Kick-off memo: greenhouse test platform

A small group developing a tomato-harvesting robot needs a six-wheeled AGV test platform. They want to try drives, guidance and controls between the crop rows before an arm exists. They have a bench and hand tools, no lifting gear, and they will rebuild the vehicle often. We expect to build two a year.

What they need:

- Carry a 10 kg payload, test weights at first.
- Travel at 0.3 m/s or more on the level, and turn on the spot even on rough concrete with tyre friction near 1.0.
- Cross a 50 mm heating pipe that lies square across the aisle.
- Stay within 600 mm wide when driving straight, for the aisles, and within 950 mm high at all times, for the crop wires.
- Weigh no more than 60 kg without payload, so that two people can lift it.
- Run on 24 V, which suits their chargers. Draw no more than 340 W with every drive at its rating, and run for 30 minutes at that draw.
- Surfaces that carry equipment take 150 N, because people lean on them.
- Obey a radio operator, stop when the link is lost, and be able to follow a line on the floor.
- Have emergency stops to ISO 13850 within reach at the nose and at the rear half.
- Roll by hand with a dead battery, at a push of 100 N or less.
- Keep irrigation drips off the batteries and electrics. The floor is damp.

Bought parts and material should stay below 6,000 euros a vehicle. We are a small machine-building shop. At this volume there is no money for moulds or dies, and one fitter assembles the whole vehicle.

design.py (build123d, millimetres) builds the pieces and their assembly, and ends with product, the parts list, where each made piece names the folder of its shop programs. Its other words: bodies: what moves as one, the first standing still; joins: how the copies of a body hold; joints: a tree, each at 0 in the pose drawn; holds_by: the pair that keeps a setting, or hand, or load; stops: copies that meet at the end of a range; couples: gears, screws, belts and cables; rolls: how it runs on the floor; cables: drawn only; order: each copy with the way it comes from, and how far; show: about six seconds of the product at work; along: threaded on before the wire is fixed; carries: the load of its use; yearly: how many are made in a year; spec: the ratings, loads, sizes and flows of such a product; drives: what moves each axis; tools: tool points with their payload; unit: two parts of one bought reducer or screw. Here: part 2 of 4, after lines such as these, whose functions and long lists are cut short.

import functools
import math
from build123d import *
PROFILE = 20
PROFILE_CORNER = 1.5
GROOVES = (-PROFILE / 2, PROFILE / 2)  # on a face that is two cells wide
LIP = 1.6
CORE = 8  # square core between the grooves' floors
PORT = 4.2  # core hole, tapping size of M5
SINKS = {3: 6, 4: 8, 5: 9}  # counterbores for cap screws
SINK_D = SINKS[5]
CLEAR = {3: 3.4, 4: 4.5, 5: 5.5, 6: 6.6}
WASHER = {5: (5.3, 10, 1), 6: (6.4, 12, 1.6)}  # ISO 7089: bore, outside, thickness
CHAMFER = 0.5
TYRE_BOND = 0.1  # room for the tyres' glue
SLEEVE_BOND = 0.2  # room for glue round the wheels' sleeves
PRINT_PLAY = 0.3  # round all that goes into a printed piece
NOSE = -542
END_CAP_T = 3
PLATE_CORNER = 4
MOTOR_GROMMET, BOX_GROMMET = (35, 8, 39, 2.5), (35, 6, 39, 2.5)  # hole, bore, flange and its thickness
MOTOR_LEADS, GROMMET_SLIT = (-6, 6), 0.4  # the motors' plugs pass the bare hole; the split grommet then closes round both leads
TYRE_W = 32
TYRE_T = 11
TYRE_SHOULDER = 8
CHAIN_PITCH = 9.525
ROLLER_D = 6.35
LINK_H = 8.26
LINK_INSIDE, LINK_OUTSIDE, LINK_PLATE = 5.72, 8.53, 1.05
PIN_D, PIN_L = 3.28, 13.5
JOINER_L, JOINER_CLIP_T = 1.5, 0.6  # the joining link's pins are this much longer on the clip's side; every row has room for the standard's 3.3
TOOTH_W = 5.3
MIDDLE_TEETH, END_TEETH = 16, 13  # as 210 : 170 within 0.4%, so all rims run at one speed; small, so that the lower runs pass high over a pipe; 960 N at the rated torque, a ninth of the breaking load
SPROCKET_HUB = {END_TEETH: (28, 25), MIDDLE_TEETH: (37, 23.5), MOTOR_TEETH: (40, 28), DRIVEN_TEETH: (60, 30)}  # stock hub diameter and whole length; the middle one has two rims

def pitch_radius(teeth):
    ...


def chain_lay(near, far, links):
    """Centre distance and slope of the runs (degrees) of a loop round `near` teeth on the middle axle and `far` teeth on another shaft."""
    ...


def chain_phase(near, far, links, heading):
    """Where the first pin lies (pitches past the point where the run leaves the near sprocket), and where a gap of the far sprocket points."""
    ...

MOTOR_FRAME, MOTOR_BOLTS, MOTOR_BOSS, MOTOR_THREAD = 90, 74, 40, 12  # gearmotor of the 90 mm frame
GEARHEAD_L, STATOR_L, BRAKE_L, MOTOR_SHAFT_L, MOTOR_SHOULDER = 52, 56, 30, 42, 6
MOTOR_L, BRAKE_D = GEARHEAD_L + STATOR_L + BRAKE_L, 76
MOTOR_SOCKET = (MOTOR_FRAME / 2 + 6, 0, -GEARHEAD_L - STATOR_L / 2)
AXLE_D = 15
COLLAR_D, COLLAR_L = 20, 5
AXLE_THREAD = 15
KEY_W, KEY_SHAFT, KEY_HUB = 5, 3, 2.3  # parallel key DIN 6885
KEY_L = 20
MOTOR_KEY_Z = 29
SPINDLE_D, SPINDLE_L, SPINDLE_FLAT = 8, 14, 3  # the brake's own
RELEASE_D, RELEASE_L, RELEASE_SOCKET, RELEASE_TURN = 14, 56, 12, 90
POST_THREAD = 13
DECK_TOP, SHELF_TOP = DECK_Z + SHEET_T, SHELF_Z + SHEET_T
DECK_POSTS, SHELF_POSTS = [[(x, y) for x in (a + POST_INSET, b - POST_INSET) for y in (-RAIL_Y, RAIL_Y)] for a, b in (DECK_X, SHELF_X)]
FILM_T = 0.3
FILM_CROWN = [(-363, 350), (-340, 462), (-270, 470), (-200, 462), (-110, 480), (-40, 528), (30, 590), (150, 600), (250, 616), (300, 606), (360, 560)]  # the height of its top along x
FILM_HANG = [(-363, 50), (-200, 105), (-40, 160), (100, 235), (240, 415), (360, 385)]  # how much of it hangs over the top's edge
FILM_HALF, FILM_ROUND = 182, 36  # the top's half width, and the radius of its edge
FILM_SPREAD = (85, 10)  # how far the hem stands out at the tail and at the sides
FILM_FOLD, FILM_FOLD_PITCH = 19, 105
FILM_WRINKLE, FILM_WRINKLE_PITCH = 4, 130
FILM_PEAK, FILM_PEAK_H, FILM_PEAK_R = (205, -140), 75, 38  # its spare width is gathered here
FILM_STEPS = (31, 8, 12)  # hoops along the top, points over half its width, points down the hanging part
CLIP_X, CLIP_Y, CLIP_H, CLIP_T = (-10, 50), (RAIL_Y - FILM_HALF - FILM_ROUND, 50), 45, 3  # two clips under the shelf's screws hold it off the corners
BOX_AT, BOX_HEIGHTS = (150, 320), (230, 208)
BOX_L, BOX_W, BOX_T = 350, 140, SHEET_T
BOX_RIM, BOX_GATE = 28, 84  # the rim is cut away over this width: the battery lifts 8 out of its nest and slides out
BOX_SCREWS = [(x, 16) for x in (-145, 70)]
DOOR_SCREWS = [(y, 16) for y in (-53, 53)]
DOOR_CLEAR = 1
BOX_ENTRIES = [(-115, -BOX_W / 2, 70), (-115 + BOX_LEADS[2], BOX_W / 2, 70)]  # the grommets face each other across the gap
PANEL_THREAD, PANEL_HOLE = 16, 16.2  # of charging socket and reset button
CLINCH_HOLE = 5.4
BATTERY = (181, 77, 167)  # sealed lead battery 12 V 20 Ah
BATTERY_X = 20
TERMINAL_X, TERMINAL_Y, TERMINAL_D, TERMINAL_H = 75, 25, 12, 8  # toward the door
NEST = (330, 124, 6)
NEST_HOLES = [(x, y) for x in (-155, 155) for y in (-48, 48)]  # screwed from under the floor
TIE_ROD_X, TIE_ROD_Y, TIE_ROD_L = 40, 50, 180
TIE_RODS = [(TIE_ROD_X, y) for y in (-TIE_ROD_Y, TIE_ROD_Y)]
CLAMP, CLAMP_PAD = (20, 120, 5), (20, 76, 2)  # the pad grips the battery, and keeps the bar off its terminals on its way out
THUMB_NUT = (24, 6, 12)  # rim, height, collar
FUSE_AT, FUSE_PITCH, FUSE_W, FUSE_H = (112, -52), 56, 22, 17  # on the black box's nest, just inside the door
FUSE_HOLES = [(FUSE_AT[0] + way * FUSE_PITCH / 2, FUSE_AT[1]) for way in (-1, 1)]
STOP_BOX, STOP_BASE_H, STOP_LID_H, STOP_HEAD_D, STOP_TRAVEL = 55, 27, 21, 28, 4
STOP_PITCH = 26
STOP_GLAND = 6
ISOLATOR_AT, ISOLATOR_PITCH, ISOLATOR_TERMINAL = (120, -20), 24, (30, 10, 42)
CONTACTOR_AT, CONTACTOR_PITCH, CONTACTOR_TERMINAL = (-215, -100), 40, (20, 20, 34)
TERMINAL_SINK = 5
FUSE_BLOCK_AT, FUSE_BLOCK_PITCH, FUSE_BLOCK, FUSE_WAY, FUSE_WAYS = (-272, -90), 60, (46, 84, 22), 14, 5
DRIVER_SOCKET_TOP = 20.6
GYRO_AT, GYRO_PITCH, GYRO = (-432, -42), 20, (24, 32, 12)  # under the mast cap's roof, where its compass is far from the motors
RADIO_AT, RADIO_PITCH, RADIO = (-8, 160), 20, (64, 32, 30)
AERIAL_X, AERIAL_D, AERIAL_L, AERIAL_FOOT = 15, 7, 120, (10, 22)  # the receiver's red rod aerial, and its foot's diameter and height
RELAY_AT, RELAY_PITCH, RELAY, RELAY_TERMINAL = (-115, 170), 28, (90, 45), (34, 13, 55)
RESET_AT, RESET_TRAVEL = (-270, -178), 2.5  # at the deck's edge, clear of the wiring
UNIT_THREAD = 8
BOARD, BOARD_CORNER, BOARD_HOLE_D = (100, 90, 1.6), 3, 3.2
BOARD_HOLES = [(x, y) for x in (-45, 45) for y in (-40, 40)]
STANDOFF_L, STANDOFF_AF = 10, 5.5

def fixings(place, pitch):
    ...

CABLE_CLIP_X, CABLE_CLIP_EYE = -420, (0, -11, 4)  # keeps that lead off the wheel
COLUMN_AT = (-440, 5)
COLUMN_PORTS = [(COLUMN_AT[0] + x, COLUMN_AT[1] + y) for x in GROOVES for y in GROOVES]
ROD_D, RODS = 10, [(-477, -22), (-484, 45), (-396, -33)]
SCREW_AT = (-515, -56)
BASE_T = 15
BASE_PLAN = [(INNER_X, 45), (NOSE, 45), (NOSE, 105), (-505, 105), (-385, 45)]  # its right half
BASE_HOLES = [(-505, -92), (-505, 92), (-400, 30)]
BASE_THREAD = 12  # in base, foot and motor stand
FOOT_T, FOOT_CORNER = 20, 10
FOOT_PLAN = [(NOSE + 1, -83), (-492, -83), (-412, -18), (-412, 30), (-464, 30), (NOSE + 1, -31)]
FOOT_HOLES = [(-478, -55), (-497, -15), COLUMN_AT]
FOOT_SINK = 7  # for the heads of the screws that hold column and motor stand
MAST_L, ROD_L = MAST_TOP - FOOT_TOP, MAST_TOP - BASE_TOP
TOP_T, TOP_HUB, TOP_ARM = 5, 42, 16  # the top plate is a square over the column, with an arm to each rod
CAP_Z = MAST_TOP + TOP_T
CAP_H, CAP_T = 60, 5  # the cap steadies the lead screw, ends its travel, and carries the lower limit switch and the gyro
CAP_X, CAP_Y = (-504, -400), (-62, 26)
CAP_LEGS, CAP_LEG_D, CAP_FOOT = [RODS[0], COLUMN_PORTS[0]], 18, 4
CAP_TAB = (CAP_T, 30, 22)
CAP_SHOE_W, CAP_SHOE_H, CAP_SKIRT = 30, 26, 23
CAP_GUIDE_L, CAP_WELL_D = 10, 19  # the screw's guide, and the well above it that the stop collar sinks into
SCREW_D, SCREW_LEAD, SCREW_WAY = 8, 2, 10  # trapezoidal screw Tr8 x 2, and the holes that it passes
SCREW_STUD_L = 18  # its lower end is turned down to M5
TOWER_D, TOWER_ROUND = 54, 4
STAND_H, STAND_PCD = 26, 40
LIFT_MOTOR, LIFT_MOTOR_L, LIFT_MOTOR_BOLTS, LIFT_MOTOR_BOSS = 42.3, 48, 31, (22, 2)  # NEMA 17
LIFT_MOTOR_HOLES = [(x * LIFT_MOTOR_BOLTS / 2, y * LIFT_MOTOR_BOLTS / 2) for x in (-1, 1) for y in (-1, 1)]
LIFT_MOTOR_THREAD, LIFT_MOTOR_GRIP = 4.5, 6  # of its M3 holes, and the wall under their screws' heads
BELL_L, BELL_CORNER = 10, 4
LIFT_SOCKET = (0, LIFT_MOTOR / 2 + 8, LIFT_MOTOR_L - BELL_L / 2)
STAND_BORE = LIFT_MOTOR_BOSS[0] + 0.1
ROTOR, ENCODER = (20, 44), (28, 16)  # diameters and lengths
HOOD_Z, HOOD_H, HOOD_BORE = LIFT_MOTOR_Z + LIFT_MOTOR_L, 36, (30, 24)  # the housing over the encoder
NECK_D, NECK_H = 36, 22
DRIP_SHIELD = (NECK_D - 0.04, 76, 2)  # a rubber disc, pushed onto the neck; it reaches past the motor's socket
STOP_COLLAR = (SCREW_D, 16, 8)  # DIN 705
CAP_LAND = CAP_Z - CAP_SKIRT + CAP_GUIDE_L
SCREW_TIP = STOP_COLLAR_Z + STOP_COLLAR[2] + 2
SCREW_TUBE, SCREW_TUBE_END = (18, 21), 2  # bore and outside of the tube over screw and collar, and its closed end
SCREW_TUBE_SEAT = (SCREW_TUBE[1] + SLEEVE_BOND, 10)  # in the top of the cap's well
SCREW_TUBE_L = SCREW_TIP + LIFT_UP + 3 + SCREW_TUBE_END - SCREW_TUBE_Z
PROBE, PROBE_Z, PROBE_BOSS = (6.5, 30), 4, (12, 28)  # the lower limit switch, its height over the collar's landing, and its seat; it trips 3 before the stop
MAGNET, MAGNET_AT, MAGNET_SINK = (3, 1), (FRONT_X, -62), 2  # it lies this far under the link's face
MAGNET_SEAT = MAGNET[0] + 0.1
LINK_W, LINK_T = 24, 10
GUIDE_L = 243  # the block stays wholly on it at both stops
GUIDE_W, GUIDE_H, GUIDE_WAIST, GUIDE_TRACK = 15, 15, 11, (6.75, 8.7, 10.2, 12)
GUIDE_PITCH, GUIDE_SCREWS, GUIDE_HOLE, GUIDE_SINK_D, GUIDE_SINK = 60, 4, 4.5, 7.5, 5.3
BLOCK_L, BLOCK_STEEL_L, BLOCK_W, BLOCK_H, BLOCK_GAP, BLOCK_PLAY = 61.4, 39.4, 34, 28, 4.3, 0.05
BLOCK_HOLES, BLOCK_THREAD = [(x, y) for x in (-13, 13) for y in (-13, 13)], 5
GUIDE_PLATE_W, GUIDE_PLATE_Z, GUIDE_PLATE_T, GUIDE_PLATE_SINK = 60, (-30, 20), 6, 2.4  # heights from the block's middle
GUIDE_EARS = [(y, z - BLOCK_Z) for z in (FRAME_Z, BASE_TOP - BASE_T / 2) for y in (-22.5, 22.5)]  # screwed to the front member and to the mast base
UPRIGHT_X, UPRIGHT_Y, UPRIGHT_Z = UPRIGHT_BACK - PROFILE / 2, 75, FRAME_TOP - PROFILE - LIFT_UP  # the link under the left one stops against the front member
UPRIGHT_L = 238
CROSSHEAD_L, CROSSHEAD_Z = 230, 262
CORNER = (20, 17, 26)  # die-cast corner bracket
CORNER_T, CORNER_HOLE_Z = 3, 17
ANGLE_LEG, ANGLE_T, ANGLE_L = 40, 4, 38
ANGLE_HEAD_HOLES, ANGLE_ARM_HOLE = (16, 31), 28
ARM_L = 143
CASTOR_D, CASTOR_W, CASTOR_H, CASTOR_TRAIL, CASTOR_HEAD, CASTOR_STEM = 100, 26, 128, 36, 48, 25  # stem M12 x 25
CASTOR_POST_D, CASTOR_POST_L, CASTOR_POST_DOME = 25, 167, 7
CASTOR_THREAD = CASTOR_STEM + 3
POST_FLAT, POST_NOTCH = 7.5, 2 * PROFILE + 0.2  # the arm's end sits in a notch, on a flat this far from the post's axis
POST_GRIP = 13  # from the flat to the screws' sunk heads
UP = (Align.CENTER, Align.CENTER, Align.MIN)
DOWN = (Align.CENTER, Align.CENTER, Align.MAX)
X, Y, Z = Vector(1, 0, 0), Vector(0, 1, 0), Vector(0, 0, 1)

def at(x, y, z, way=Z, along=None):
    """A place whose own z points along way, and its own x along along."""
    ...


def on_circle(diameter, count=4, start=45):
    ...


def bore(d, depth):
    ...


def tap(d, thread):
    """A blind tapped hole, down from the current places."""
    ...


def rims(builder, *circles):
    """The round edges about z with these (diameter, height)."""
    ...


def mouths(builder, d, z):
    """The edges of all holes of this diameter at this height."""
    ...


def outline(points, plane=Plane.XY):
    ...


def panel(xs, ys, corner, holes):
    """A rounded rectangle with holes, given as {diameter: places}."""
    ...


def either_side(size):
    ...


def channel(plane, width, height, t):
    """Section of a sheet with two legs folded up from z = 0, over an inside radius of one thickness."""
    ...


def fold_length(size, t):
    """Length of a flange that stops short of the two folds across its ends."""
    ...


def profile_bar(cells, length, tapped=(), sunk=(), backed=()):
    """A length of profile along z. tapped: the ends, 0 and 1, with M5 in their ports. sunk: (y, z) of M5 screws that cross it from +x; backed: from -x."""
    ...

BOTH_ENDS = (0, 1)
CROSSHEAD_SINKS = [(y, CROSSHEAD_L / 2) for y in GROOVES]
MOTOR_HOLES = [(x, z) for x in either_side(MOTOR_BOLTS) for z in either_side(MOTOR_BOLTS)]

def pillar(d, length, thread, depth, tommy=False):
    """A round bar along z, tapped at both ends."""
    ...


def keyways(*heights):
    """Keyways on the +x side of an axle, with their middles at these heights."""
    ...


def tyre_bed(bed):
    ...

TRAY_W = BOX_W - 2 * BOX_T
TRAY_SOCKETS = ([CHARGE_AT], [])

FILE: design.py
def box_tray(box):
    """Floor, rims and closed end of the black (0) or the grey (1) box."""
    high = BOX_HEIGHTS[box]
    with BuildPart() as tray:
        extrude(channel(Plane.XZ, BOX_L, high - 2 * BOX_T, BOX_T), amount=fold_length(TRAY_W, BOX_T) / 2, both=True)
        with Locations((0, 0, BOX_RIM)):  # at the door there is only a rim
            Box(BOX_L, BOX_W, high, align=(Align.MIN, Align.CENTER, Align.MIN), mode=Mode.SUBTRACT)
        extrude(channel(Plane.YZ, TRAY_W, BOX_RIM, BOX_T), amount=fold_length(BOX_L, BOX_T) / 2, both=True)
        with Locations((fold_length(BOX_L, BOX_T) / 2, 0)):
            Box(BOX_RIM, BOX_GATE, BOX_RIM, align=(Align.MIN, Align.CENTER, Align.MIN), mode=Mode.SUBTRACT)
        with Locations(*[(x, y, BOX_T) for x, y in NEST_HOLES]):
            bore(CLEAR[5], BOX_T)
        with Locations(*[at(x, 0, z, Y) for x, z in BOX_SCREWS]):
            Cylinder(CLINCH_HOLE / 2, BOX_W, mode=Mode.SUBTRACT)
        with Locations(*[at(BOX_L / 2, y, z, X) for y, z in DOOR_SCREWS]):
            bore(CLINCH_HOLE, BOX_T)
        for y, z in TRAY_SOCKETS[box]:
            with Locations(at(-BOX_L / 2, y, z, -X)):
                bore(PANEL_HOLE, BOX_T)
    return tray.part


def gap_side(box):
    """The side, along the box's own y, that faces the other box."""
    return math.copysign(1, BOX_ENTRIES[box][1])


def box_cover(box):
    """Top and outer side, with a rim for the wall: a channel as deep as the box would close round the brake's punch."""
    high, way = BOX_HEIGHTS[box], gap_side(box)
    with BuildPart() as cover:
        extrude(channel(Plane((0, -way * BOX_T / 2, high), Y, -X), BOX_W - BOX_T, high - BOX_T, BOX_T), amount=BOX_L / 2, both=True)
        with Locations((0, way * BOX_W / 2, high - BOX_RIM)):
            Box(BOX_L, BOX_W, high, align=(Align.CENTER, Align.CENTER, Align.MAX), mode=Mode.SUBTRACT)
        with Locations(*[at(x, -way * BOX_W / 2, z, -way * Y) for x, z in BOX_SCREWS]):
            bore(CLEAR[4], BOX_T)
        with Locations(*[at(x, way * TRAY_W / 2, high - z, way * Y) for x, z in BOX_SCREWS]):
            bore(CLINCH_HOLE, BOX_T)
    return cover.part


def box_wall_outline(box):
    high, (entry_x, _, entry_z) = BOX_HEIGHTS[box], BOX_ENTRIES[box]
    return panel(either_side(BOX_L), (BOX_T, high - BOX_T), BOX_T, {CLEAR[4]: BOX_SCREWS + [(x, high - z) for x, z in BOX_SCREWS], BOX_GROMMET[0]: [(entry_x, entry_z)]})


def box_wall(box):
    with BuildPart() as wall:
        extrude(box_wall_outline(box), amount=BOX_T)
    return wall.part


def door_outline(box):
    return panel(either_side(BOX_W), (DOOR_CLEAR, BOX_HEIGHTS[box]), 2 * BOX_T, {CLEAR[4]: DOOR_SCREWS})


def box_door(box):
    with BuildPart() as door:
        extrude(door_outline(box), amount=BOX_T)
    return door.part


def make_battery_tray():
    return box_tray(0)


def make_battery_cover():
    return box_cover(0)


def make_battery_wall():
    return box_wall(0)


def make_battery_door():
    return box_door(0)


def make_rear_tray():
    return box_tray(1)


def make_rear_cover():
    return box_cover(1)


def make_rear_wall():
    return box_wall(1)


def make_rear_door():
    return box_door(1)


def nest_outline():
    with BuildSketch() as sketch:
        RectangleRounded(*NEST[:2], 2 * PLATE_CORNER)
        with Locations((BATTERY_X, 0)):
            RectangleRounded(BATTERY[0] + 1, BATTERY[1] + 1, PLATE_CORNER, mode=Mode.SUBTRACT)
    return sketch.sketch


def make_battery_nest():
    with BuildPart() as nest:
        extrude(nest_outline(), amount=NEST[2])
        for d, places in ((5, NEST_HOLES), (6, TIE_RODS), (4, FUSE_HOLES)):
            with Locations(*places):
                Hole(d / 2)
    return nest.part


def clamp_outline():
    return panel(either_side(CLAMP[0]), either_side(CLAMP[1]), PLATE_CORNER, {CLEAR[6]: fixings((0, 0), 2 * TIE_ROD_Y)})


def make_battery_clamp():
    with BuildPart() as clamp:
        extrude(clamp_outline(), amount=CLAMP[2])
    return clamp.part


def pad_outline():
    return panel(either_side(CLAMP_PAD[0]), either_side(CLAMP_PAD[1]), 1, {})


def make_clamp_pad():
    with BuildPart() as pad:
        extrude(pad_outline(), amount=CLAMP_PAD[2])
    return pad.part


def between(table, x):
    """The value at x of a table of (x, value)."""
    return next(u + (v - u) * (x - a) / (b - a) for (a, u), (b, v) in zip(table, table[1:]) if x <= b)


def neighbours(row):
    return zip(row[:1] + row, row[1:] + row[-1:])


def wave(run, pitch):
    return math.sin(math.tau * run / pitch)


CLIPS = [at(*SHELF_POSTS[2], SHELF_TOP, Z, X), at(*SHELF_POSTS[1], SHELF_TOP + CLIP_T, -Z, X)]


def film_point(x, y, back, aside):
    """From the point (x, y) of the film's top, on by the shares `back` and `aside` of what hangs over the tail and over a side."""
    top = Vector(x, y, between(FILM_CROWN, x) + FILM_WRINKLE * (wave(x + y / 2, FILM_WRINKLE_PITCH) + wave(y - x / 2, FILM_WRINKLE_PITCH)))
    way = Vector(back * math.sqrt(1 - 0.45 * aside ** 2), aside * math.sqrt(1 - 0.45 * back ** 2))  # the corners are cut round
    hang, out = between(FILM_HANG, x), way.normalized() if way.length else way
    turn = min(way.length * hang / FILM_ROUND, math.pi / 2)
    fall = way.length * hang - FILM_ROUND * turn
    peak = FILM_PEAK_H * math.exp(-((Vector(x, y) + way * hang - Vector(FILM_PEAK)).length / FILM_PEAK_R) ** 2)
    plumb = top + out * FILM_ROUND * math.sin(turn) + Z * (peak - FILM_ROUND * (1 - math.cos(turn)) - fall)
    fold = FILM_FOLD * wave(x - abs(y) + FILM_FOLD_PITCH * math.atan2(out.X, abs(out.Y)), FILM_FOLD_PITCH)
    free = min(1, max(0, min((plumb - (clip * Pos(sum(CLIP_X) / 2, CLIP_Y[0], CLIP_H / 2)).position).length for clip in CLIPS) / (2 * CLIP_H) - 1))  # it lies flat round the clips
    return plumb + out * (FILM_SPREAD[0] * out.X ** 2 + free * (FILM_SPREAD[1] * out.Y ** 2 + fold)) * fall / hang


def creased(net):
    """A crinkled skin through a net of points: flat between its creases."""
    return [Face(Wire.make_polygon(corners)) for hoop, following in zip(net, net[1:]) for a, b, c, d in zip(hoop, hoop[1:], following[1:], following) for corners in ((a, b, c), (a, c, d))]


def make_rain_cover():
    (along, across, down), front, rear = FILM_STEPS, FILM_CROWN[0][0], FILM_CROWN[-1][0]
    shares = [(k / down) ** 1.4 for k in range(1, down + 1)]
    stations = [(front + (rear - front) * k / along, 0) for k in range(along + 1)] + [(rear, share) for share in shares]
    half = [(FILM_HALF * k / across, 0) for k in range(1, across + 1)] + [(FILM_HALF, share) for share in shares]
    row = [(-y, -aside) for y, aside in reversed(half)] + [(0, 0)] + half
    under = [[film_point(x, y, back, aside) for y, aside in row] for x, back in stations]
    over = [[point + (b - a).cross(right - left).normalized() * FILM_T for point, a, b, (left, right) in zip(hoop, before, after, neighbours(hoop))]
            for hoop, (before, after) in zip(under, neighbours(under))]
    hems = [(low[end], high[end]) for low, high in ((under, over), (list(zip(*under)), list(zip(*over)))) for end in (0, -1)]
    with BuildPart() as cover:
        add(Solid(Shell([facet for net in (under, over, *hems) for facet in creased(net)])))
    return cover.part


def make_cover_clip():
    """The film sticks to the outside of its upright leaf."""
    with BuildPart() as clip:
        with Locations((sum(CLIP_X) / 2, CLIP_Y[0])):
            Box(CLIP_X[1] - CLIP_X[0], CLIP_Y[1] - CLIP_Y[0], CLIP_T, align=(Align.CENTER, Align.MIN, Align.MIN))
            Box(CLIP_X[1] - CLIP_X[0], CLIP_T, CLIP_H, align=(Align.CENTER, Align.MIN, Align.MIN))
        fillet(clip.edges().filter_by(Axis.Z).group_by(Axis.Y)[-1] + clip.edges().filter_by(Axis.Y).group_by(Axis.Z)[-1], 3 * PLATE_CORNER)
        Hole(CLEAR[5] / 2)
    return clip.part


# ---------------------------------------------------------------- mast and lift

def make_mast_column():
    return profile_bar(4, MAST_L, tapped=BOTH_ENDS)


def make_mast_rod():
    return pillar(ROD_D, ROD_L, 5, POST_THREAD)


def strap(start, end, width):
    """A round-ended strip between two centres."""
    with BuildSketch() as sketch:
        SlotCenterPoint((Vector(start) + Vector(end)) / 2, end, width)
    return sketch.sketch


STAND_HOLES = [(SCREW_AT[0] + x, SCREW_AT[1] + y) for x, y in on_circle(STAND_PCD, start=0)]
FOOT_WAYS, FOOT_SCREWS = ((SCREW_WAY, SCREW_AT), (ROD_D + 0.5, RODS[0])), ((5, COLUMN_PORTS), (4, STAND_HOLES))
BASE_EDGE_HOLES = [(NOSE, way * UPRIGHT_Y + y, BASE_T / 2) for way in (-1, 1) for y, z in GUIDE_EARS[2:]]


def base_outline(allowance=0):
    """allowance: what is milled off the two faces that the guide plates lie on."""
    half = [(x - allowance * (x == NOSE), y) for x, y in BASE_PLAN]
    with BuildSketch() as sketch:
        Polygon(*[(x, -y) for x, y in half], *reversed(half), align=None)
        fillet([v for v in sketch.vertices() if v.X > NOSE], PLATE_CORNER)
    return sketch.sketch


def make_mast_base():
    with BuildPart() as base:
        extrude(base_outline(), amount=BASE_T)
        for d, places in ((6, BASE_HOLES), (CLEAR[6], FOOT_HOLES), (CLEAR[5], RODS), (SCREW_WAY, [SCREW_AT])):
            with Locations(*places):
                Hole(d / 2)
        with Locations(*[at(*point, -X) for point in BASE_EDGE_HOLES]):
            tap(5, BASE_THREAD)
    return base.part


def foot_outline():
    with BuildSketch() as sketch:
        Polygon(*FOOT_PLAN, align=None)
        fillet(sketch.vertices(), FOOT_CORNER)
    return sketch.sketch


def make_mast_foot():
    with BuildPart() as foot:
        extrude(foot_outline(), amount=FOOT_T)
        for d, place in FOOT_WAYS:
            with Locations(place):
                Hole(d / 2)
        for d, places in FOOT_SCREWS:
            with Locations(*[at(x, y, 0, -Z) for x, y in places]):
                CounterBoreHole(CLEAR[d] / 2, SINKS[d] / 2, FOOT_SINK)
        with Locations(*[at(x, y, 0, -Z) for x, y in FOOT_HOLES]):
            tap(6, BASE_THREAD)
    return foot.part


def top_plate_outline():
    with BuildSketch() as sketch:
        with Locations(COLUMN_AT):
            RectangleRounded(TOP_HUB, TOP_HUB, PLATE_CORNER)
        add([strap(COLUMN_AT, rod, TOP_ARM) for rod in RODS])
        with Locations(*COLUMN_PORTS, *RODS):
            Circle(CLEAR[5] / 2, mode=Mode.SUBTRACT)
    return sketch.sketch


def make_top_plate():
    with BuildPart() as plate:
        extrude(top_plate_outline(), amount=TOP_T)
    return plate.part


def make_mast_cap():
    land = CAP_LAND - CAP_Z
    probe = at(*SCREW_AT, land + PROBE_Z, Y)
    with BuildPart() as cap:
        extrude(strap(SCREW_AT, CAP_LEGS[1], CAP_SHOE_W), amount=CAP_SHOE_H)
        extrude(strap(SCREW_AT, (Vector(SCREW_AT) + Vector(CAP_LEGS[1])) / 2, CAP_SHOE_W), amount=-CAP_SKIRT)
        extrude(strap(COLUMN_AT, RODS[0], TOP_ARM + 2 * PRINT_PLAY), amount=-CAP_SKIRT, mode=Mode.SUBTRACT)  # the skirt straddles the top plate's arm
        with BuildSketch(Plane.XY.offset(CAP_H)):
            add(panel(CAP_X, CAP_Y, 2 * PLATE_CORNER, {CLEAR[4]: fixings(GYRO_AT, GYRO_PITCH)}))
        extrude(amount=-CAP_T)
        with Locations(*CAP_LEGS):
            Cylinder(CAP_LEG_D / 2, CAP_H, align=UP)
        with Locations((CAP_X[0], CAP_Y[1] - 2 * PLATE_CORNER, CAP_H)):
            Box(*CAP_TAB, align=(Align.MIN, Align.MAX, Align.MIN))
        fillet(cap.edges().filter_by(Axis.X).group_by(Axis.Z)[-1], PLATE_CORNER)
        with Locations(*[(x, y, CAP_H) for x, y in CAP_LEGS]):
            CounterBoreHole(CLEAR[5] / 2, WASHER[5][1] / 2 + PRINT_PLAY, CAP_H - CAP_FOOT, depth=CAP_H)
        with Locations(probe):
            Cylinder(PROBE_BOSS[0] / 2, PROBE_BOSS[1], align=UP)
            Cylinder((PROBE[0] + SLEEVE_BOND) / 2, PROBE_BOSS[1], align=UP, mode=Mode.SUBTRACT)
        with Locations((*SCREW_AT, CAP_SHOE_H)):
            bore(*SCREW_TUBE_SEAT)
            bore(CAP_WELL_D, CAP_SHOE_H - land)
            bore(SCREW_D + 2 * PRINT_PLAY, CAP_SHOE_H + CAP_SKIRT)
        chamfer(mouths(cap, SCREW_TUBE_SEAT[0], CAP_SHOE_H) + mouths(cap, SCREW_D + 2 * PRINT_PLAY, -CAP_SKIRT), 2 * CHAMFER)
    return cap.part


def make_motor_stand():
    with BuildPart() as stand:
        Cylinder(TOWER_D / 2, STAND_H, align=UP)
        Hole(STAND_BORE / 2)
        chamfer(stand.edges().filter_by(GeomType.CIRCLE), CHAMFER)
        with Locations(*[at(x, y, 0, -Z) for x, y in on_circle(STAND_PCD, start=0)]):
            tap(4, BASE_THREAD)
        with Locations(*[at(x, y, 0, -Z) for x, y in LIFT_MOTOR_HOLES]):
            CounterBoreHole(CLEAR[3] / 2, SINKS[3] / 2, STAND_H - LIFT_MOTOR_GRIP)
    return stand.part


def make_motor_housing():
    with BuildPart() as hood:
        Cylinder(TOWER_D / 2, HOOD_H, align=UP)
        Cylinder(NECK_D / 2, HOOD_H + NECK_H, align=UP)
        Hole(SCREW_WAY / 2)
        with Locations(at(0, 0, 0, -Z)):
            bore(*HOOD_BORE)
        fillet(rims(hood, (NECK_D, HOOD_H + NECK_H)), TOWER_ROUND)
        chamfer(rims(hood, (TOWER_D, 0), (TOWER_D, HOOD_H), (HOOD_BORE[0], 0)), CHAMFER)
        with Locations(*[(x, y, HOOD_H) for x, y in LIFT_MOTOR_HOLES]):
            CounterBoreHole(CLEAR[3] / 2, SINKS[3] / 2, HOOD_H - LIFT_MOTOR_GRIP)
    return hood.part


def make_drip_shield():
    return make_ring(*DRIP_SHIELD)


def make_screw_tube():
    inside, outside = SCREW_TUBE
    with BuildPart() as tube:
        Cylinder(outside / 2, SCREW_TUBE_L, align=UP)
        chamfer(rims(tube, (outside, SCREW_TUBE_L)), CHAMFER)
        with Locations(at(0, 0, 0, -Z)):
            bore(inside, SCREW_TUBE_L - SCREW_TUBE_END)
    return tube.part


LINK_HOLES = [(UPRIGHT_X, -UPRIGHT_Y), SCREW_AT]


def make_lift_link():
    with BuildPart() as link:
        extrude(strap(*LINK_HOLES, LINK_W), amount=LINK_T)
        with Locations(*LINK_HOLES):
            Hole(CLEAR[5] / 2)
        with Locations((*MAGNET_AT, LINK_T)):
            bore(MAGNET_SEAT, MAGNET_SINK + MAGNET[1])
    return link.part


def guide_plate_outline():
    return panel(either_side(GUIDE_PLATE_W), GUIDE_PLATE_Z, PLATE_CORNER, {})


def make_guide_plate():
    with BuildPart() as plate:
        extrude(guide_plate_outline(), amount=GUIDE_PLATE_T)
        with Locations(*GUIDE_EARS):
            Hole(CLEAR[5] / 2)
        with Locations(*[at(x, y, 0, -Z) for x, y in BLOCK_HOLES]):
            CounterBoreHole(CLEAR[4] / 2, SINKS[4] / 2, GUIDE_PLATE_SINK)
    return plate.part


def make_upright():
    return profile_bar(1, UPRIGHT_L, tapped=[0])


def make_crosshead():
    return profile_bar(2, CROSSHEAD_L, sunk=CROSSHEAD_SINKS)


def make_castor_arm():
    return profile_bar(2, ARM_L, tapped=BOTH_ENDS)


ANGLE_HOLES = [((ANGLE_T, y, z), X) for y in ANGLE_HEAD_HOLES for z in GROOVES] + [((ANGLE_ARM_HOLE, ANGLE_T, z), Y) for z in GROOVES]


def make_arm_bracket():
    with BuildPart() as bracket:
        extrude(outline([(0, 0), (ANGLE_LEG, 0), (ANGLE_LEG, ANGLE_T), (ANGLE_T, ANGLE_T), (ANGLE_T, ANGLE_LEG), (0, ANGLE_LEG)]), amount=ANGLE_L / 2, both=True)
        with Locations(*[at(*point, way) for point, way in ANGLE_HOLES]):
            bore(CLEAR[5], ANGLE_T)
    return bracket.part


POST_ARM_Z = CROSSHEAD_Z - CASTOR_H


def make_castor_post():
    with BuildPart() as post:
        Cylinder(CASTOR_POST_D / 2, CASTOR_POST_L, align=UP)
        fillet(rims(post, (CASTOR_POST_D, CASTOR_POST_L)), CASTOR_POST_DOME)
        chamfer(rims(post, (CASTOR_POST_D, 0)), CHAMFER)
        with Locations(at(0, 0, 0, -Z)):
            tap(12, CASTOR_THREAD)
        with Locations((POST_FLAT, 0, POST_ARM_Z)):
            Box(CASTOR_POST_D, CASTOR_POST_D, POST_NOTCH, align=(Align.MIN, Align.CENTER, Align.CENTER), mode=Mode.SUBTRACT)
        with Locations(*[at(-CASTOR_POST_D / 2, 0, POST_ARM_Z + z, -X) for z in GROOVES]):
            CounterBoreHole(CLEAR[5] / 2, SINK_D / 2, CASTOR_POST_D / 2 + POST_FLAT - POST_GRIP)
    return post.part


def make_controller_board():
    with BuildPart() as board:
        extrude(panel(either_side(BOARD[0]), either_side(BOARD[1]), BOARD_CORNER, {BOARD_HOLE_D: BOARD_HOLES}), amount=BOARD[2])
    return board.part


# ---------------------------------------------------------------- standard parts

@functools.cache
def make_cap_screw(d, length):
    """ISO 4762."""
    head, key = {3: (5.5, 2.5), 4: (7, 3), 5: (8.5, 4), 6: (10, 5)}[d]
    with BuildPart() as screw:
        Cylinder(head / 2, d, align=UP)
        Cylinder(d / 2, length, align=DOWN)
        chamfer(rims(screw, (head, d), (d, -length)), d / 10)
        with BuildSketch(Plane.XY.offset(d)):
            RegularPolygon(key / 2, 6, major_radius=False)
        extrude(amount=-0.55 * d, mode=Mode.SUBTRACT)
    return screw.part


@functools.cache
def make_button_screw(d, length):
    """ISO 7380."""
    head, high, key = 1.9 * d, 0.55 * d, {4: 2.5, 5: 3, 6: 4}[d]
    with BuildPart() as screw:
        with BuildSketch(Plane.XZ):
            with BuildLine():
                Polyline((0.4 * d, high), (0, high), (0, -length), (0.4 * d, -length), (d / 2, 0.1 * d - length), (d / 2, 0), (head / 2, 0), (head / 2, 0.15 * high))
                RadiusArc((head / 2, 0.15 * high), (0.4 * d, high), -d)
            make_face()
        revolve(axis=Axis.Z)
        with BuildSketch(Plane.XY.offset(high)):
            RegularPolygon(key / 2, 6, major_radius=False)
        extrude(amount=-0.6 * high, mode=Mode.SUBTRACT)
    return screw.part


def make_countersunk_screw(d, length):
    """ISO 10642."""
    with BuildPart() as screw:
        Cylinder(d / 2, length, align=DOWN)
        chamfer(rims(screw, (d, -length)), d / 10)
        Cone(d / 2, 1.12 * d, 0.62 * d, align=DOWN)
        with BuildSketch():
            RegularPolygon(d / 3, 6, major_radius=False)
        extrude(amount=-0.37 * d, mode=Mode.SUBTRACT)
    return screw.part


@functools.cache
def make_set_screw(d, length):
    """ISO 4026."""
    with BuildPart() as screw:
        Cylinder(d / 2, length, align=DOWN)
        chamfer(rims(screw, (d, -length)), 0.12 * d)
        with BuildSketch():
            RegularPolygon(d / 4, 6, major_radius=False)
        extrude(amount=-0.45 * d, mode=Mode.SUBTRACT)
    return screw.part


def make_standoff():
    with BuildPart() as standoff:
        Cylinder(0.59 * STANDOFF_AF, STANDOFF_L, align=UP)
        chamfer(standoff.edges().filter_by(GeomType.CIRCLE), 0.08 * STANDOFF_AF)
        with BuildSketch():
            RegularPolygon(STANDOFF_AF / 2, 6, major_radius=False, rotation=30)
        extrude(amount=STANDOFF_L, mode=Mode.INTERSECT)
        Hole(3 / 2)
    return standoff.part


def make_lock_nut(d):
    """ISO 7040."""
    across, steel, high, collar = {5: (8, 4.7, 6.2, 7.5)}[d]
    with BuildPart() as nut:
        Cylinder(0.58 * across, steel, align=UP)
        chamfer(nut.edges().filter_by(GeomType.CIRCLE), 0.08 * across)
        with BuildSketch():
            RegularPolygon(across / 2, 6, major_radius=False)
        extrude(amount=steel, mode=Mode.INTERSECT)
        Cylinder(collar / 2, high, align=UP)
        chamfer(rims(nut, (collar, high)), 0.07 * across)
        Hole(d / 2)
    return nut.part


def make_cable_clip():
    with BuildPart() as clip:
        Box(10, 16, 3, align=UP)
        Hole(CLEAR[5] / 2)
        with Locations(at(*CABLE_CLIP_EYE, X)):
            Cylinder(CABLE_CLIP_EYE[2], 10)
            Cylinder(2, 10, mode=Mode.SUBTRACT)
    return clip.part


def make_ring(inside, outside, high):
    with BuildPart() as ring:
        Cylinder(outside / 2, high, align=UP)
        Hole(inside / 2)
    return ring.part


def make_inner_ring(bearing):
    return make_ring(bearing[0], bearing[3], bearing[2])

def make_outer_ring(bearing):
    with BuildPart() as ring:
        Cylinder(bearing[1] / 2, bearing[2], align=UP)
        chamfer(ring.edges().filter_by(GeomType.CIRCLE), 0.3)
        Hole(bearing[3] / 2 + 0.3)
    return ring.part


NUT_X, NUT_W, NUT_B, NUT_NECK, NUT_RIB, NUT_BALL = (-4, 8), 10, 3.1, 5.8, 1.3, 3  # T-slot nut for slot 6


def nut_section(x):
    side = [(NUT_NECK / 2, NUT_RIB), (NUT_NECK / 2, 0), (NUT_W / 2, 0), (NUT_W / 2, 1 - NUT_B), (NUT_W / 2 - 1, -NUT_B)]
    return outline(side + [(-y, z) for y, z in reversed(side)], Plane.YZ.offset(x))


def make_slot_nut(d=5):
    with BuildPart() as nut:
        extrude(nut_section(NUT_X[0]), amount=NUT_X[1] - NUT_X[0], dir=X)
        with Locations((NUT_X[1] - NUT_BALL + 0.5, 0, NUT_BALL / 2 + LIP - (PROFILE - CORE) / 2)):
            Sphere(NUT_BALL / 2)  # sprung against the groove's floor: the nut stays where it is put, upright too
        Hole(d / 2)
    return nut.part


def make_clinch_nut():
    with BuildPart() as nut:
        Cylinder(7.9 / 2, 2, align=UP)
        Cylinder(CLINCH_HOLE / 2, 0.9, align=DOWN)
        Hole(4 / 2)
    return nut.part


def make_threaded_rod(d, length):
    with BuildPart() as rod:
        Cylinder(d / 2, length, align=DOWN)
        chamfer(rims(rod, (d, -length)), d / 10)
    return rod.part


def make_key():
    with BuildPart() as key:
        with BuildSketch():
            SlotOverall(KEY_L, KEY_W)
        extrude(amount=KEY_W)
    return key.part


def make_magnet():
    with BuildPart() as magnet:
        Cylinder(MAGNET[0] / 2, MAGNET[1], align=UP)
        chamfer(magnet.edges().filter_by(GeomType.CIRCLE), 0.15)
    return magnet.part


def make_thumb_nut():
    # the knurl is drawn plain
    rim, high, collar = THUMB_NUT
    with BuildPart() as nut:
        with Locations((0, 0, high)):
            Cylinder(rim / 2, high - 1, align=DOWN)
        chamfer(nut.edges().filter_by(GeomType.CIRCLE), CHAMFER)
        Cylinder(collar / 2, high, align=UP)
        Hole(6 / 2)
    return nut.part


def make_grommet(hole, passage, flange, lip, sheet, leads=(0,)):
    with BuildPart() as grommet:
        with Locations(at(0, 0, sheet), at(0, 0, 0, -Z)):
            Cylinder(flange / 2, lip, align=UP)
        fillet(grommet.edges().filter_by(GeomType.CIRCLE), 0.4 * lip)
        Cylinder(hole / 2, sheet, align=UP)
        with Locations(*[(x, 0) for x in leads]):
            Hole(passage / 2)
        if len(leads) > 1:
            with Locations((leads[0], 0)):
                Box(flange, GROMMET_SLIT, flange, align=(Align.MIN, Align.CENTER, Align.CENTER), mode=Mode.SUBTRACT)
    return grommet.part


def make_end_cap():
    with BuildPart() as cap:
        with BuildSketch():
            RectangleRounded(PROFILE, PROFILE, PROFILE_CORNER)
        extrude(amount=END_CAP_T)
        chamfer(cap.edges().group_by(Axis.Z)[-1], 0.8)
        Cylinder(PORT / 2 + 0.02, 6, align=DOWN)
    return cap.part


def make_corner_bracket():
    reach, wide, high = CORNER
    with BuildPart() as bracket:
        extrude(outline([(0, 0), (reach, 0), (reach, CORNER_T), (CORNER_T, high), (0, high)], Plane.XZ), amount=wide / 2, both=True)
        with Locations((CORNER_T, 0, CORNER_T)):
            Box(reach, wide - 4, high, align=(Align.MIN, Align.CENTER, Align.MIN), mode=Mode.SUBTRACT)
        with Locations(at(PROFILE / 2, 0, CORNER_T), at(CORNER_T, 0, CORNER_HOLE_Z, X)):
            bore(CLEAR[5], CORNER_T)
    return bracket.part


def make_tyre(d):
    bed = d / 2 - TYRE_T + TYRE_BOND / 2
    with BuildPart() as tyre:
        with BuildSketch(Plane.XZ) as section:
            add(outline([(bed, -TYRE_W / 2), *tyre_bed(bed), (bed, TYRE_W / 2), (d / 2, TYRE_W / 2), (d / 2, -TYRE_W / 2)]))
            fillet(section.vertices().group_by(Axis.X)[-1], TYRE_SHOULDER)
        revolve(axis=Axis.Z)
    return tyre.part


def make_sprocket(teeth):
    """Teeth centred on z = 0, hub toward +z; the keyway and a tooth gap point along +x."""
    (hub, length), pitch = SPROCKET_HUB[teeth], pitch_radius(teeth)
    tips = pitch + 1.95
    root, taper = tips - CHAIN_PITCH / 2, 0.13 * CHAIN_PITCH
    seat, flank, spread = 0.505 * ROLLER_D, 0.12 * ROLLER_D * (teeth + 2), 70 - 45 / teeth
    outward = Vector(-1, 0).rotate(Axis.Z, -spread)
    end, centre = Vector(pitch, 0) + outward * seat, Vector(pitch, 0) + outward * (seat + flank)
    half, tip = [centre + (end - centre).rotate(Axis.Z, math.degrees(run / flank)) for run in (2.2, 4.4)]
    rim = [(hub / 2, -TOOTH_W / 2), (root, -TOOTH_W / 2), (tips, taper - TOOTH_W / 2), (tips, TOOTH_W / 2 - taper), (root, TOOTH_W / 2), (hub / 2, TOOTH_W / 2)]
    beyond = [(r, z + length - TOOTH_W) for r, z in (rim if teeth == MIDDLE_TEETH else rim[-1:])]
    with BuildPart() as sprocket:
        revolve(outline([(AXLE_D / 2, -TOOTH_W / 2), *rim[1:], *beyond, (AXLE_D / 2, length - TOOTH_W / 2)], Plane.XZ), Axis.Z)
        with BuildSketch(mode=Mode.PRIVATE) as gap:
            with BuildLine():
                ThreePointArc(end, (pitch - seat, 0), (end.X, -end.Y))
                mirror(ThreePointArc(end, half, tip), Plane.XZ)
                Line(tip, (tip.X, -tip.Y))
            make_face()
        with BuildSketch():
            with PolarLocations(0, teeth):
                add(gap.sketch)
        extrude(amount=length, both=True, mode=Mode.SUBTRACT)
        Box(AXLE_D / 2 + KEY_HUB, KEY_W, 3 * length, align=(Align.MIN, Align.CENTER, Align.CENTER), mode=Mode.SUBTRACT)
    return sprocket.part


def make_chain(near_teeth, far_teeth, links, heading, clip_side):
    """A loop round the middle axle's sprocket at the origin and another one along +x; the joining link's clip lies toward clip_side along z."""
    span, slope = chain_lay(near_teeth, far_teeth, links)
    near, far = pitch_radius(near_teeth), pitch_radius(far_teeth)
    run, wrap = span * math.cos(math.radians(slope)) / CHAIN_PITCH, far_teeth * (0.5 - slope / 180)
    pins = []
    for k in range(links):
        s = k + chain_phase(near_teeth, far_teeth, links, heading)[0]
        if s < run:
            pins.append(Vector(s * CHAIN_PITCH, near).rotate(Axis.Z, -slope))
        elif s < run + wrap:
            pins.append(X * span + Vector(0, far).rotate(Axis.Z, -slope - (s - run) * 360 / far_teeth))
        elif s < 2 * run + wrap:
            pins.append(Vector((2 * run + wrap - s) * CHAIN_PITCH, -near).rotate(Axis.Z, slope))
        else:
            pins.append(Vector(0, -near).rotate(Axis.Z, slope - (s - 2 * run - wrap) * 360 / near_teeth))
    with BuildSketch() as plate:
        SlotCenterToCenter(CHAIN_PITCH, LINK_H)
    with BuildPart() as inner:
        extrude(plate.sketch, amount=LINK_OUTSIDE / 2, both=True)
        Box(3 * CHAIN_PITCH, LINK_H, LINK_INSIDE, mode=Mode.SUBTRACT)
        with GridLocations(CHAIN_PITCH, 0, 2, 1):
            Cylinder(ROLLER_D / 2, LINK_INSIDE)
            Hole(PIN_D / 2 + 0.04)
    with BuildPart() as outer:
        extrude(plate.sketch, amount=LINK_OUTSIDE / 2 + 0.05 + LINK_PLATE, both=True)
        Box(3 * CHAIN_PITCH, LINK_H, LINK_OUTSIDE + 0.1, mode=Mode.SUBTRACT)
        with GridLocations(CHAIN_PITCH, 0, 2, 1):
            Cylinder(PIN_D / 2, PIN_L)
    with BuildPart() as joiner:
        add(outer.part)
        with Locations(at(0, 0, 0, clip_side * Z, X)):
            with GridLocations(CHAIN_PITCH, 0, 2, 1):
                Cylinder(PIN_D / 2, PIN_L / 2 + JOINER_L, align=UP)
            with Locations((0, 0, PIN_L / 2)):
                Box(CHAIN_PITCH + ROLLER_D, ROLLER_D, JOINER_CLIP_T, align=UP)
    places = [at(*((p + q) / 2), Z, q - p) for p, q in zip(pins, pins[1:] + pins[:1])]
    return Part(Compound([(joiner if k == 3 else outer if k % 2 else inner).part.solid().moved(place) for k, place in enumerate(places)]).wrapped)


def make_gearmotor_case():
    with BuildPart() as case:
        with BuildSketch():
            RectangleRounded(MOTOR_FRAME, MOTOR_FRAME, 6)
        extrude(amount=-GEARHEAD_L)
        Cylinder(MOTOR_BOSS / 2, 2, align=UP)
        Cylinder(MOTOR_FRAME / 2 - 2, GEARHEAD_L + STATOR_L, align=DOWN)
        Cylinder(BRAKE_D / 2, MOTOR_L, align=DOWN)
        with Locations(MOTOR_SOCKET):  # for the motor, Hall and brake lead
            Box(20, 24, 24, align=(Align.MAX, Align.CENTER, Align.CENTER))
        with Locations(*MOTOR_HOLES):
            bore(6, MOTOR_THREAD)
        Cylinder(COLLAR_D / 2 + 0.1, 2 * MOTOR_BOSS, mode=Mode.SUBTRACT)
        with Locations(at(0, 0, -MOTOR_L, -Z)):
            bore(SPINDLE_D + 0.2, SPINDLE_L + 0.1)
    return case.part


def make_gearmotor_shaft():
    with BuildPart() as shaft:
        Cylinder(AXLE_D / 2, MOTOR_SHAFT_L, align=UP)
        chamfer(shaft.edges().sort_by(Axis.Z)[-1], CHAMFER)
        with Locations((0, 0, MOTOR_SHOULDER)):
            Cylinder(COLLAR_D / 2, MOTOR_SHOULDER + MOTOR_BOSS - 0.1, align=DOWN)
        extrude(keyways(MOTOR_KEY_Z), amount=KEY_W, mode=Mode.SUBTRACT)
        with Locations((0, 0, MOTOR_SHAFT_L)):
            tap(6, AXLE_THREAD)
    return shaft.part


def make_gearmotor_release():
    """The spindle of the brake's release cam; z = 0 is the brake's back."""
    with BuildPart() as spindle:
        Cylinder(SPINDLE_D / 2, 2 * SPINDLE_L)
        chamfer(spindle.edges().sort_by(Axis.Z)[-1], CHAMFER)
        with Locations((0, SPINDLE_FLAT, SPINDLE_L - RELEASE_SOCKET)):
            Box(SPINDLE_D, SPINDLE_D, SPINDLE_L, align=(Align.CENTER, Align.MIN, Align.MIN), mode=Mode.SUBTRACT)
    return spindle.part


def motor_square(corner):
    with BuildSketch() as sketch:
        Rectangle(LIFT_MOTOR, LIFT_MOTOR)
        chamfer(sketch.vertices(), corner)
    return sketch.sketch


def make_lift_motor_case():
    """The two end bells and the encoder; z = 0 is the mounting face."""
    with BuildPart() as case:
        with BuildSketch(Plane.XY, Plane.XY.offset(LIFT_MOTOR_L - BELL_L)):
            add(motor_square(BELL_CORNER))
        extrude(amount=BELL_L)
        Cylinder(ENCODER[0] / 2, LIFT_MOTOR_L + ENCODER[1], align=UP)
        Cylinder(LIFT_MOTOR_BOSS[0] / 2, LIFT_MOTOR_BOSS[1], align=DOWN)
        with Locations(LIFT_SOCKET):
            Box(16, 10, BELL_L - 2, align=(Align.CENTER, Align.MAX, Align.CENTER))
        Hole(SCREW_D / 2 + 0.5)
        with Locations((0, 0, LIFT_MOTOR_L / 2)):
            Cylinder(ROTOR[0] / 2 + 0.1, ROTOR[1] + 0.2, mode=Mode.SUBTRACT)
        with Locations(*[at(x, y, z, way) for x, y in LIFT_MOTOR_HOLES for z, way in ((0, -Z), (LIFT_MOTOR_L, Z))]):
            bore(3, LIFT_MOTOR_THREAD)
    return case.part


def make_lift_motor_stator():
    with BuildPart() as stator:
        with BuildSketch(Plane.XY.offset(BELL_L)):
            add(motor_square(BELL_CORNER + 1))
            Circle(ENCODER[0] / 2, mode=Mode.SUBTRACT)
        extrude(amount=LIFT_MOTOR_L - 2 * BELL_L)
    return stator.part


def make_lead_nut():
    """The motor's rotor."""
    return make_ring(SCREW_D + 0.2, *ROTOR)


def make_lead_screw():
    # the trapezoidal thread is drawn plain
    with BuildPart() as screw:
        Cylinder(SCREW_D / 2, SCREW_TIP - UPRIGHT_Z, align=UP)
        Cylinder(5 / 2, SCREW_STUD_L, align=DOWN)
        chamfer(rims(screw, (SCREW_D, SCREW_TIP - UPRIGHT_Z), (5, -SCREW_STUD_L)), CHAMFER)
    return screw.part


def make_stop_collar():
    inside, outside, high = STOP_COLLAR
    with BuildPart() as collar:
        Cylinder(outside / 2, high, align=UP)
        chamfer(collar.edges().filter_by(GeomType.CIRCLE), CHAMFER)
        Hole(inside / 2)
        with Locations(at(-outside / 2, 0, high / 2, -X)):
            bore(4, outside / 2)
    return collar.part


def guide_section(play=0):
    wide, waist = GUIDE_W / 2 + play, GUIDE_WAIST / 2 + play
    side = [(wide, 0), *zip((wide, waist, waist, wide), GUIDE_TRACK), (wide, GUIDE_H + play)]
    return outline(side + [(-y, z) for y, z in reversed(side)], Plane.YZ)


GUIDE_HOLES = [((k - (GUIDE_SCREWS - 1) / 2) * GUIDE_PITCH, 0) for k in range(GUIDE_SCREWS)]


def make_guide_rail():
    with BuildPart() as rail:
        extrude(guide_section(), amount=GUIDE_L / 2, both=True)
        with Locations(*[(x, y, GUIDE_H) for x, y in GUIDE_HOLES]):
            CounterBoreHole(GUIDE_HOLE / 2, GUIDE_SINK_D / 2, GUIDE_SINK)
    return rail.part


def make_guide_block():
    with BuildPart() as block:
        with Locations((0, 0, BLOCK_GAP)):
            Box(BLOCK_STEEL_L, BLOCK_W, BLOCK_H - BLOCK_GAP, align=UP)
            Box(BLOCK_L, BLOCK_W - 1, BLOCK_H - BLOCK_GAP - 0.6, align=UP)  # the end caps
        extrude(guide_section(BLOCK_PLAY), amount=BLOCK_L / 2, both=True, mode=Mode.SUBTRACT)
        with Locations(*[(x, y, BLOCK_H) for x, y in BLOCK_HOLES]):
            bore(4, BLOCK_THREAD)
    return block.part


CASTOR_CUP, FORK_T, KING_D, CASTOR_PIN = 7, 2.5, 12, 8
FORK_GAP = CASTOR_W + 4
CASTOR_AXLE = at(CASTOR_TRAIL, 0, CASTOR_D / 2 - CASTOR_H, Y)


def make_castor_head():
    with BuildPart() as head:
        Cylinder(CASTOR_HEAD / 2, CASTOR_CUP, align=DOWN)
        fillet(head.edges().sort_by(Axis.Z)[-1], CASTOR_CUP / 2)
        Cylinder(KING_D / 2, CASTOR_CUP + FORK_T + 2.4, align=DOWN)
        with Locations((0, 0, -CASTOR_CUP - FORK_T - 0.4)):  # the king pin's riveted end
            Cylinder(KING_D / 2 + 2.5, 2, align=DOWN)
        Cylinder(12 / 2, CASTOR_STEM, align=UP)
        chamfer(head.edges().sort_by(Axis.Z)[-1], 1)
    return head.part


def make_castor_fork():
    top = -CASTOR_CUP - 0.2
    with BuildPart() as fork:
        with BuildSketch(Plane.XY.offset(top)):
            Circle(CASTOR_HEAD / 2)
            Rectangle(CASTOR_HEAD * 0.7, FORK_GAP + 2 * FORK_T)
        extrude(amount=-FORK_T)
        for way in (-1, 1):  # the legs trail back to the axle
            with BuildSketch(Plane.XZ.offset(way * (FORK_GAP + FORK_T) / 2)):
                Polygon((-CASTOR_HEAD * 0.35, top), (CASTOR_TRAIL - 8, CASTOR_AXLE.position.Z - 6), (CASTOR_TRAIL + 10, CASTOR_AXLE.position.Z), (CASTOR_TRAIL, top - 22), (CASTOR_HEAD * 0.35, top), align=None)
                with Locations((CASTOR_TRAIL, CASTOR_AXLE.position.Z)):
                    Circle(10)
            extrude(amount=FORK_T / 2, both=True)
        with Locations(CASTOR_AXLE):
            Cylinder(CASTOR_PIN * 0.85, FORK_GAP + 2 * FORK_T + CASTOR_PIN)
            Cylinder(CASTOR_PIN * 0.85, FORK_GAP, mode=Mode.SUBTRACT)
            Cylinder(CASTOR_PIN / 2, FORK_GAP)
        Cylinder(KING_D / 2 + 0.1, 2 * (CASTOR_CUP + FORK_T + 0.2), mode=Mode.SUBTRACT)
    return fork.part


def make_castor_wheel():
    with BuildPart() as wheel:
        with Locations(CASTOR_AXLE):
            Cylinder(CASTOR_D / 2, CASTOR_W)
            fillet(wheel.edges().filter_by(GeomType.CIRCLE), CASTOR_W * 0.3)
            Cylinder(CASTOR_D * 0.35, CASTOR_W, mode=Mode.SUBTRACT)
            Cylinder(CASTOR_D * 0.35, CASTOR_W / 2)
            Cylinder(CASTOR_PIN * 1.15, FORK_GAP - 0.4)
            Cylinder(CASTOR_PIN / 2 + 0.1, FORK_GAP, mode=Mode.SUBTRACT)
    return wheel.part


# ---------------------------------------------------------------- bought electrics

def inserts(pitch):
    """The two M4 holes in a unit's underside."""
    with Locations(*[at(x, y, 0, -Z) for x, y in fixings((0, 0), pitch)]):
        bore(4, UNIT_THREAD)


def make_battery():
    with BuildPart() as battery:
        with BuildSketch():
            RectangleRounded(*BATTERY[:2], PLATE_CORNER)
        extrude(amount=BATTERY[2])
        with Locations(*[(TERMINAL_X, y, BATTERY[2]) for y in (-TERMINAL_Y, TERMINAL_Y)]):
            Cylinder(TERMINAL_D / 2, TERMINAL_H, align=UP)
    return battery.part


def make_fuse_holder():
    with BuildPart() as holder:
        with BuildSketch():
            RectangleRounded(FUSE_W, FUSE_PITCH + 12, 3)
        extrude(amount=4)
        Box(FUSE_W, FUSE_PITCH - 14, FUSE_H, align=UP)
        with Locations(*fixings((0, 0), FUSE_PITCH)):
            Hole(CLEAR[4] / 2)
    return holder.part


def make_stop_base():
    with BuildPart() as base:
        with BuildSketch():
            RectangleRounded(STOP_BOX - 2, STOP_BOX - 2, PLATE_CORNER)
        extrude(amount=STOP_BASE_H)
        with Locations(at(STOP_BOX / 2 + STOP_GLAND, 0, STOP_BASE_H / 2, X)):  # cable gland
            Cylinder(7, 8, align=DOWN)
        inserts(STOP_PITCH)
    return base.part


STOP_TOP = STOP_BASE_H + STOP_LID_H
STOP_COLLAR_H, STOP_HEAD_H, STOP_STEM_D = 8, 12, 14


def make_stop_lid():
    with BuildPart() as lid:
        with BuildSketch(Plane.XY.offset(STOP_BASE_H)):
            RectangleRounded(STOP_BOX, STOP_BOX, PLATE_CORNER + 1)
        extrude(amount=STOP_LID_H)
        fillet(lid.edges().group_by(Axis.Z)[-1], 2)
        with Locations((0, 0, STOP_TOP)):
            with GridLocations(STOP_BOX - 12, STOP_BOX - 12, 2, 2):  # sunk lid screws
                bore(5, 2)
    return lid.part


def make_stop_bezel():
    with BuildPart() as bezel:
        with Locations((0, 0, STOP_TOP)):
            Cylinder(STOP_HEAD_D / 2 - 2, STOP_COLLAR_H, align=UP)
        with Locations((0, 0, STOP_TOP + STOP_COLLAR_H)):
            bore(STOP_STEM_D + 0.3, STOP_COLLAR_H - 1)
    return bezel.part


def make_stop_head():
    with BuildPart() as head:
        with Locations((0, 0, STOP_TOP + STOP_COLLAR_H + STOP_TRAVEL)):
            Cylinder(STOP_HEAD_D / 2, STOP_HEAD_H, align=UP)
            fillet(head.edges().sort_by(Axis.Z)[-1], STOP_HEAD_H / 2)
            Cylinder(STOP_STEM_D / 2, STOP_COLLAR_H - 1.5, align=DOWN)
    return head.part


def make_isolator():
    along, across, shoulder = ISOLATOR_TERMINAL
    with BuildPart() as isolator:
        Box(76, 40, shoulder, align=UP)
        Box(44, 40, 62, align=UP)
        with Locations((-6, 0, 62)):  # the handle
            Box(10, 34, 12, align=UP)
        with Locations(*[(x, y, shoulder) for x in (-along, along) for y in (-across, across)]):  # terminals
            bore(7, TERMINAL_SINK)
        inserts(ISOLATOR_PITCH)
    return isolator.part


def make_contactor():
    along, across, shoulder = CONTACTOR_TERMINAL
    with BuildPart() as contactor:
        Box(52, 60, shoulder, align=UP)
        Box(28, 60, 52, align=UP)
        with Locations(*[(x, y, shoulder) for x in (-along, along) for y in (-across, 0, across)]):  # terminals
            bore(7, TERMINAL_SINK)
        inserts(CONTACTOR_PITCH)
    return contactor.part


def make_fuse_block():
    with BuildPart() as block:
        with BuildSketch():
            RectangleRounded(*FUSE_BLOCK[:2], PLATE_CORNER)
        extrude(amount=FUSE_BLOCK[2])
        with Locations((0, 0, FUSE_BLOCK[2])):
            with GridLocations(0, FUSE_WAY, 1, FUSE_WAYS):  # blade fuses
                Box(19, 5, 12, align=UP)
        inserts(FUSE_BLOCK_PITCH)
    return block.part


def make_driver_sink(size, pitch):
    length, wide, high = size
    with BuildPart() as sink:
        Box(length, wide, 3, align=UP)
        with Locations((0, wide / 2, 0)):
            Box(length, 3, high, align=(Align.CENTER, Align.MAX, Align.MIN))
        with Locations(*fixings((0, 0), pitch)):
            Cylinder(5, UNIT_THREAD + 1, align=UP)
        inserts(pitch)
    return sink.part


def driver_sockets(size):
    """Supply, bus in, motor, bus out."""
    return [(x, y) for x in either_side(size[0] - 14) for y in either_side(size[1] / 2.5)]


def make_driver_board(size):
    length, wide, high = size
    with BuildPart() as board:
        with Locations((0, -2, UNIT_THREAD + 1)):
            Box(length - 2, wide - 6, 1.6, align=UP)
        with Locations((0, 0, UNIT_THREAD + 2.6)):
            with Locations((-length / 5, wide / 6), (0, wide / 6)):  # capacitors
                Cylinder(wide / 12, high - UNIT_THREAD - 5, align=UP)
        with Locations(*[(x, y, DRIVER_SOCKET_TOP) for x, y in driver_sockets(size)]):
            Box(10, wide / 5, DRIVER_SOCKET_TOP - UNIT_THREAD - 2.6, align=DOWN)
    return board.part


def make_module(size, pitch):
    """The case of gyro or radio receiver."""
    with BuildPart() as module:
        with BuildSketch():
            RectangleRounded(*size[:2], 3)
        extrude(amount=size[2])
        inserts(pitch)
    return module.part


def make_radio_receiver():
    with BuildPart() as receiver:
        add(make_module(RADIO, RADIO_PITCH))
        with Locations((AERIAL_X, 0, RADIO[2])):  # the aerial screws in here
            bore(6, UNIT_THREAD)
    return receiver.part


def make_aerial():
    with BuildPart() as aerial:
        Cylinder(AERIAL_FOOT[0] / 2, AERIAL_FOOT[1], align=UP)
        Cylinder(AERIAL_D / 2, AERIAL_L, align=UP)
        Cylinder(6 / 2, UNIT_THREAD - 1, align=DOWN)
        fillet(rims(aerial, (AERIAL_D, AERIAL_L)), AERIAL_D / 3)
    return aerial.part


def make_safety_relay():
    along, across, high = RELAY_TERMINAL
    with BuildPart() as relay:
        Box(*RELAY, high, align=UP)
        chamfer(relay.edges().filter_by(Axis.Z), 2)
        with Locations(*[(x, y, high) for x in (-along, along) for y in (-across, 0, across)]):  # terminals
            bore(8, TERMINAL_SINK)
        inserts(RELAY_PITCH)
    return relay.part


PANEL_T, PANEL_NUT_T, PANEL_THREAD_L = 2, 3, 15


def make_panel_nut(across):
    """Behind a panel of the usual thickness whose face is z = 0."""
    with BuildPart() as nut:
        with BuildSketch(Plane.XY.offset(-PANEL_T)):
            RegularPolygon(across / 2, 6, major_radius=False)
            Circle(PANEL_THREAD / 2 + 0.04, mode=Mode.SUBTRACT)
        extrude(amount=-PANEL_NUT_T)
    return nut.part


RESET_HEAD_D, RESET_HEAD_H, RESET_BUTTON_D, RESET_RAISE, RESET_DEPTH, RESET_TAB_L, RESET_NUT = 18, 2, 12, 3, 26, 7, 18


def make_reset_body():
    with BuildPart() as body:
        Cylinder(RESET_HEAD_D / 2, RESET_HEAD_H, align=UP)
        chamfer(body.edges().sort_by(Axis.Z)[-1], 0.8)
        Cylinder(PANEL_THREAD / 2, PANEL_THREAD_L, align=DOWN)
        Cylinder(PANEL_THREAD / 2 - 1, RESET_DEPTH, align=DOWN)
        with GridLocations(4, 0, 3, 1):  # solder tabs
            Box(0.5, 2.8, RESET_DEPTH + RESET_TAB_L, align=DOWN)
        with Locations((0, 0, RESET_HEAD_H)):
            bore(RESET_BUTTON_D + 0.2, 2 * RESET_TRAVEL + 0.1)
    return body.part


def make_reset_button():
    with BuildPart() as button:
        with Locations((0, 0, RESET_HEAD_H + RESET_RAISE)):
            Cylinder(RESET_BUTTON_D / 2, RESET_RAISE + RESET_TRAVEL, align=DOWN)
        fillet(button.edges().sort_by(Axis.Z)[-1], 0.25)
    return button.part


CHARGE_FLANGE_D, CHARGE_FLANGE_T, CHARGE_MATE_D, CHARGE_DEEP, CHARGE_CORE_D, CHARGE_CUP_L, CHARGE_NUT = 20, 4, 12, 9, 8.4, 4, 19  # socket M12, coding A
CHARGE_PINS, CHARGE_PIN_D = on_circle(5.5), 1


def make_charge_shell():
    with BuildPart() as shell:
        Cylinder(CHARGE_FLANGE_D / 2, CHARGE_FLANGE_T, align=UP)
        chamfer(shell.edges().sort_by(Axis.Z)[-1], 0.4)
        Cylinder(PANEL_THREAD / 2, PANEL_THREAD_L, align=DOWN)
        Hole(CHARGE_MATE_D / 2)
    return shell.part


def make_charge_insert():
    length = PANEL_THREAD_L + CHARGE_FLANGE_T
    with BuildPart() as insert:
        with Locations((0, 0, -PANEL_THREAD_L)):
            Cylinder(CHARGE_MATE_D / 2, length - CHARGE_DEEP, align=UP)
            Cylinder(CHARGE_CORE_D / 2, length - 0.5, align=UP)
        with Locations((0, CHARGE_CORE_D / 2, CHARGE_FLANGE_T)):  # keyway
            Box(0.9, 0.7, CHARGE_DEEP, align=DOWN, mode=Mode.SUBTRACT)
        with Locations(*CHARGE_PINS):
            Hole(CHARGE_PIN_D / 2 + 0.23)
    return insert.part


def make_charge_contacts():
    """The live contacts lie sunk in the insert."""
    front, back = CHARGE_FLANGE_T - 0.8, -PANEL_THREAD_L - CHARGE_CUP_L
    with BuildPart() as contacts:
        with Locations(*[(x, y, front) for x, y in CHARGE_PINS]):
            Cylinder(CHARGE_PIN_D / 2 + 0.2, front - back, align=DOWN)
            bore(CHARGE_PIN_D + 0.04, CHARGE_DEEP)
        with Locations(*[at(x, y, back, -Z) for x, y in CHARGE_PINS]):  # solder cups
            bore(CHARGE_PIN_D + 0.04, CHARGE_CUP_L - 0.8)
    return contacts.part
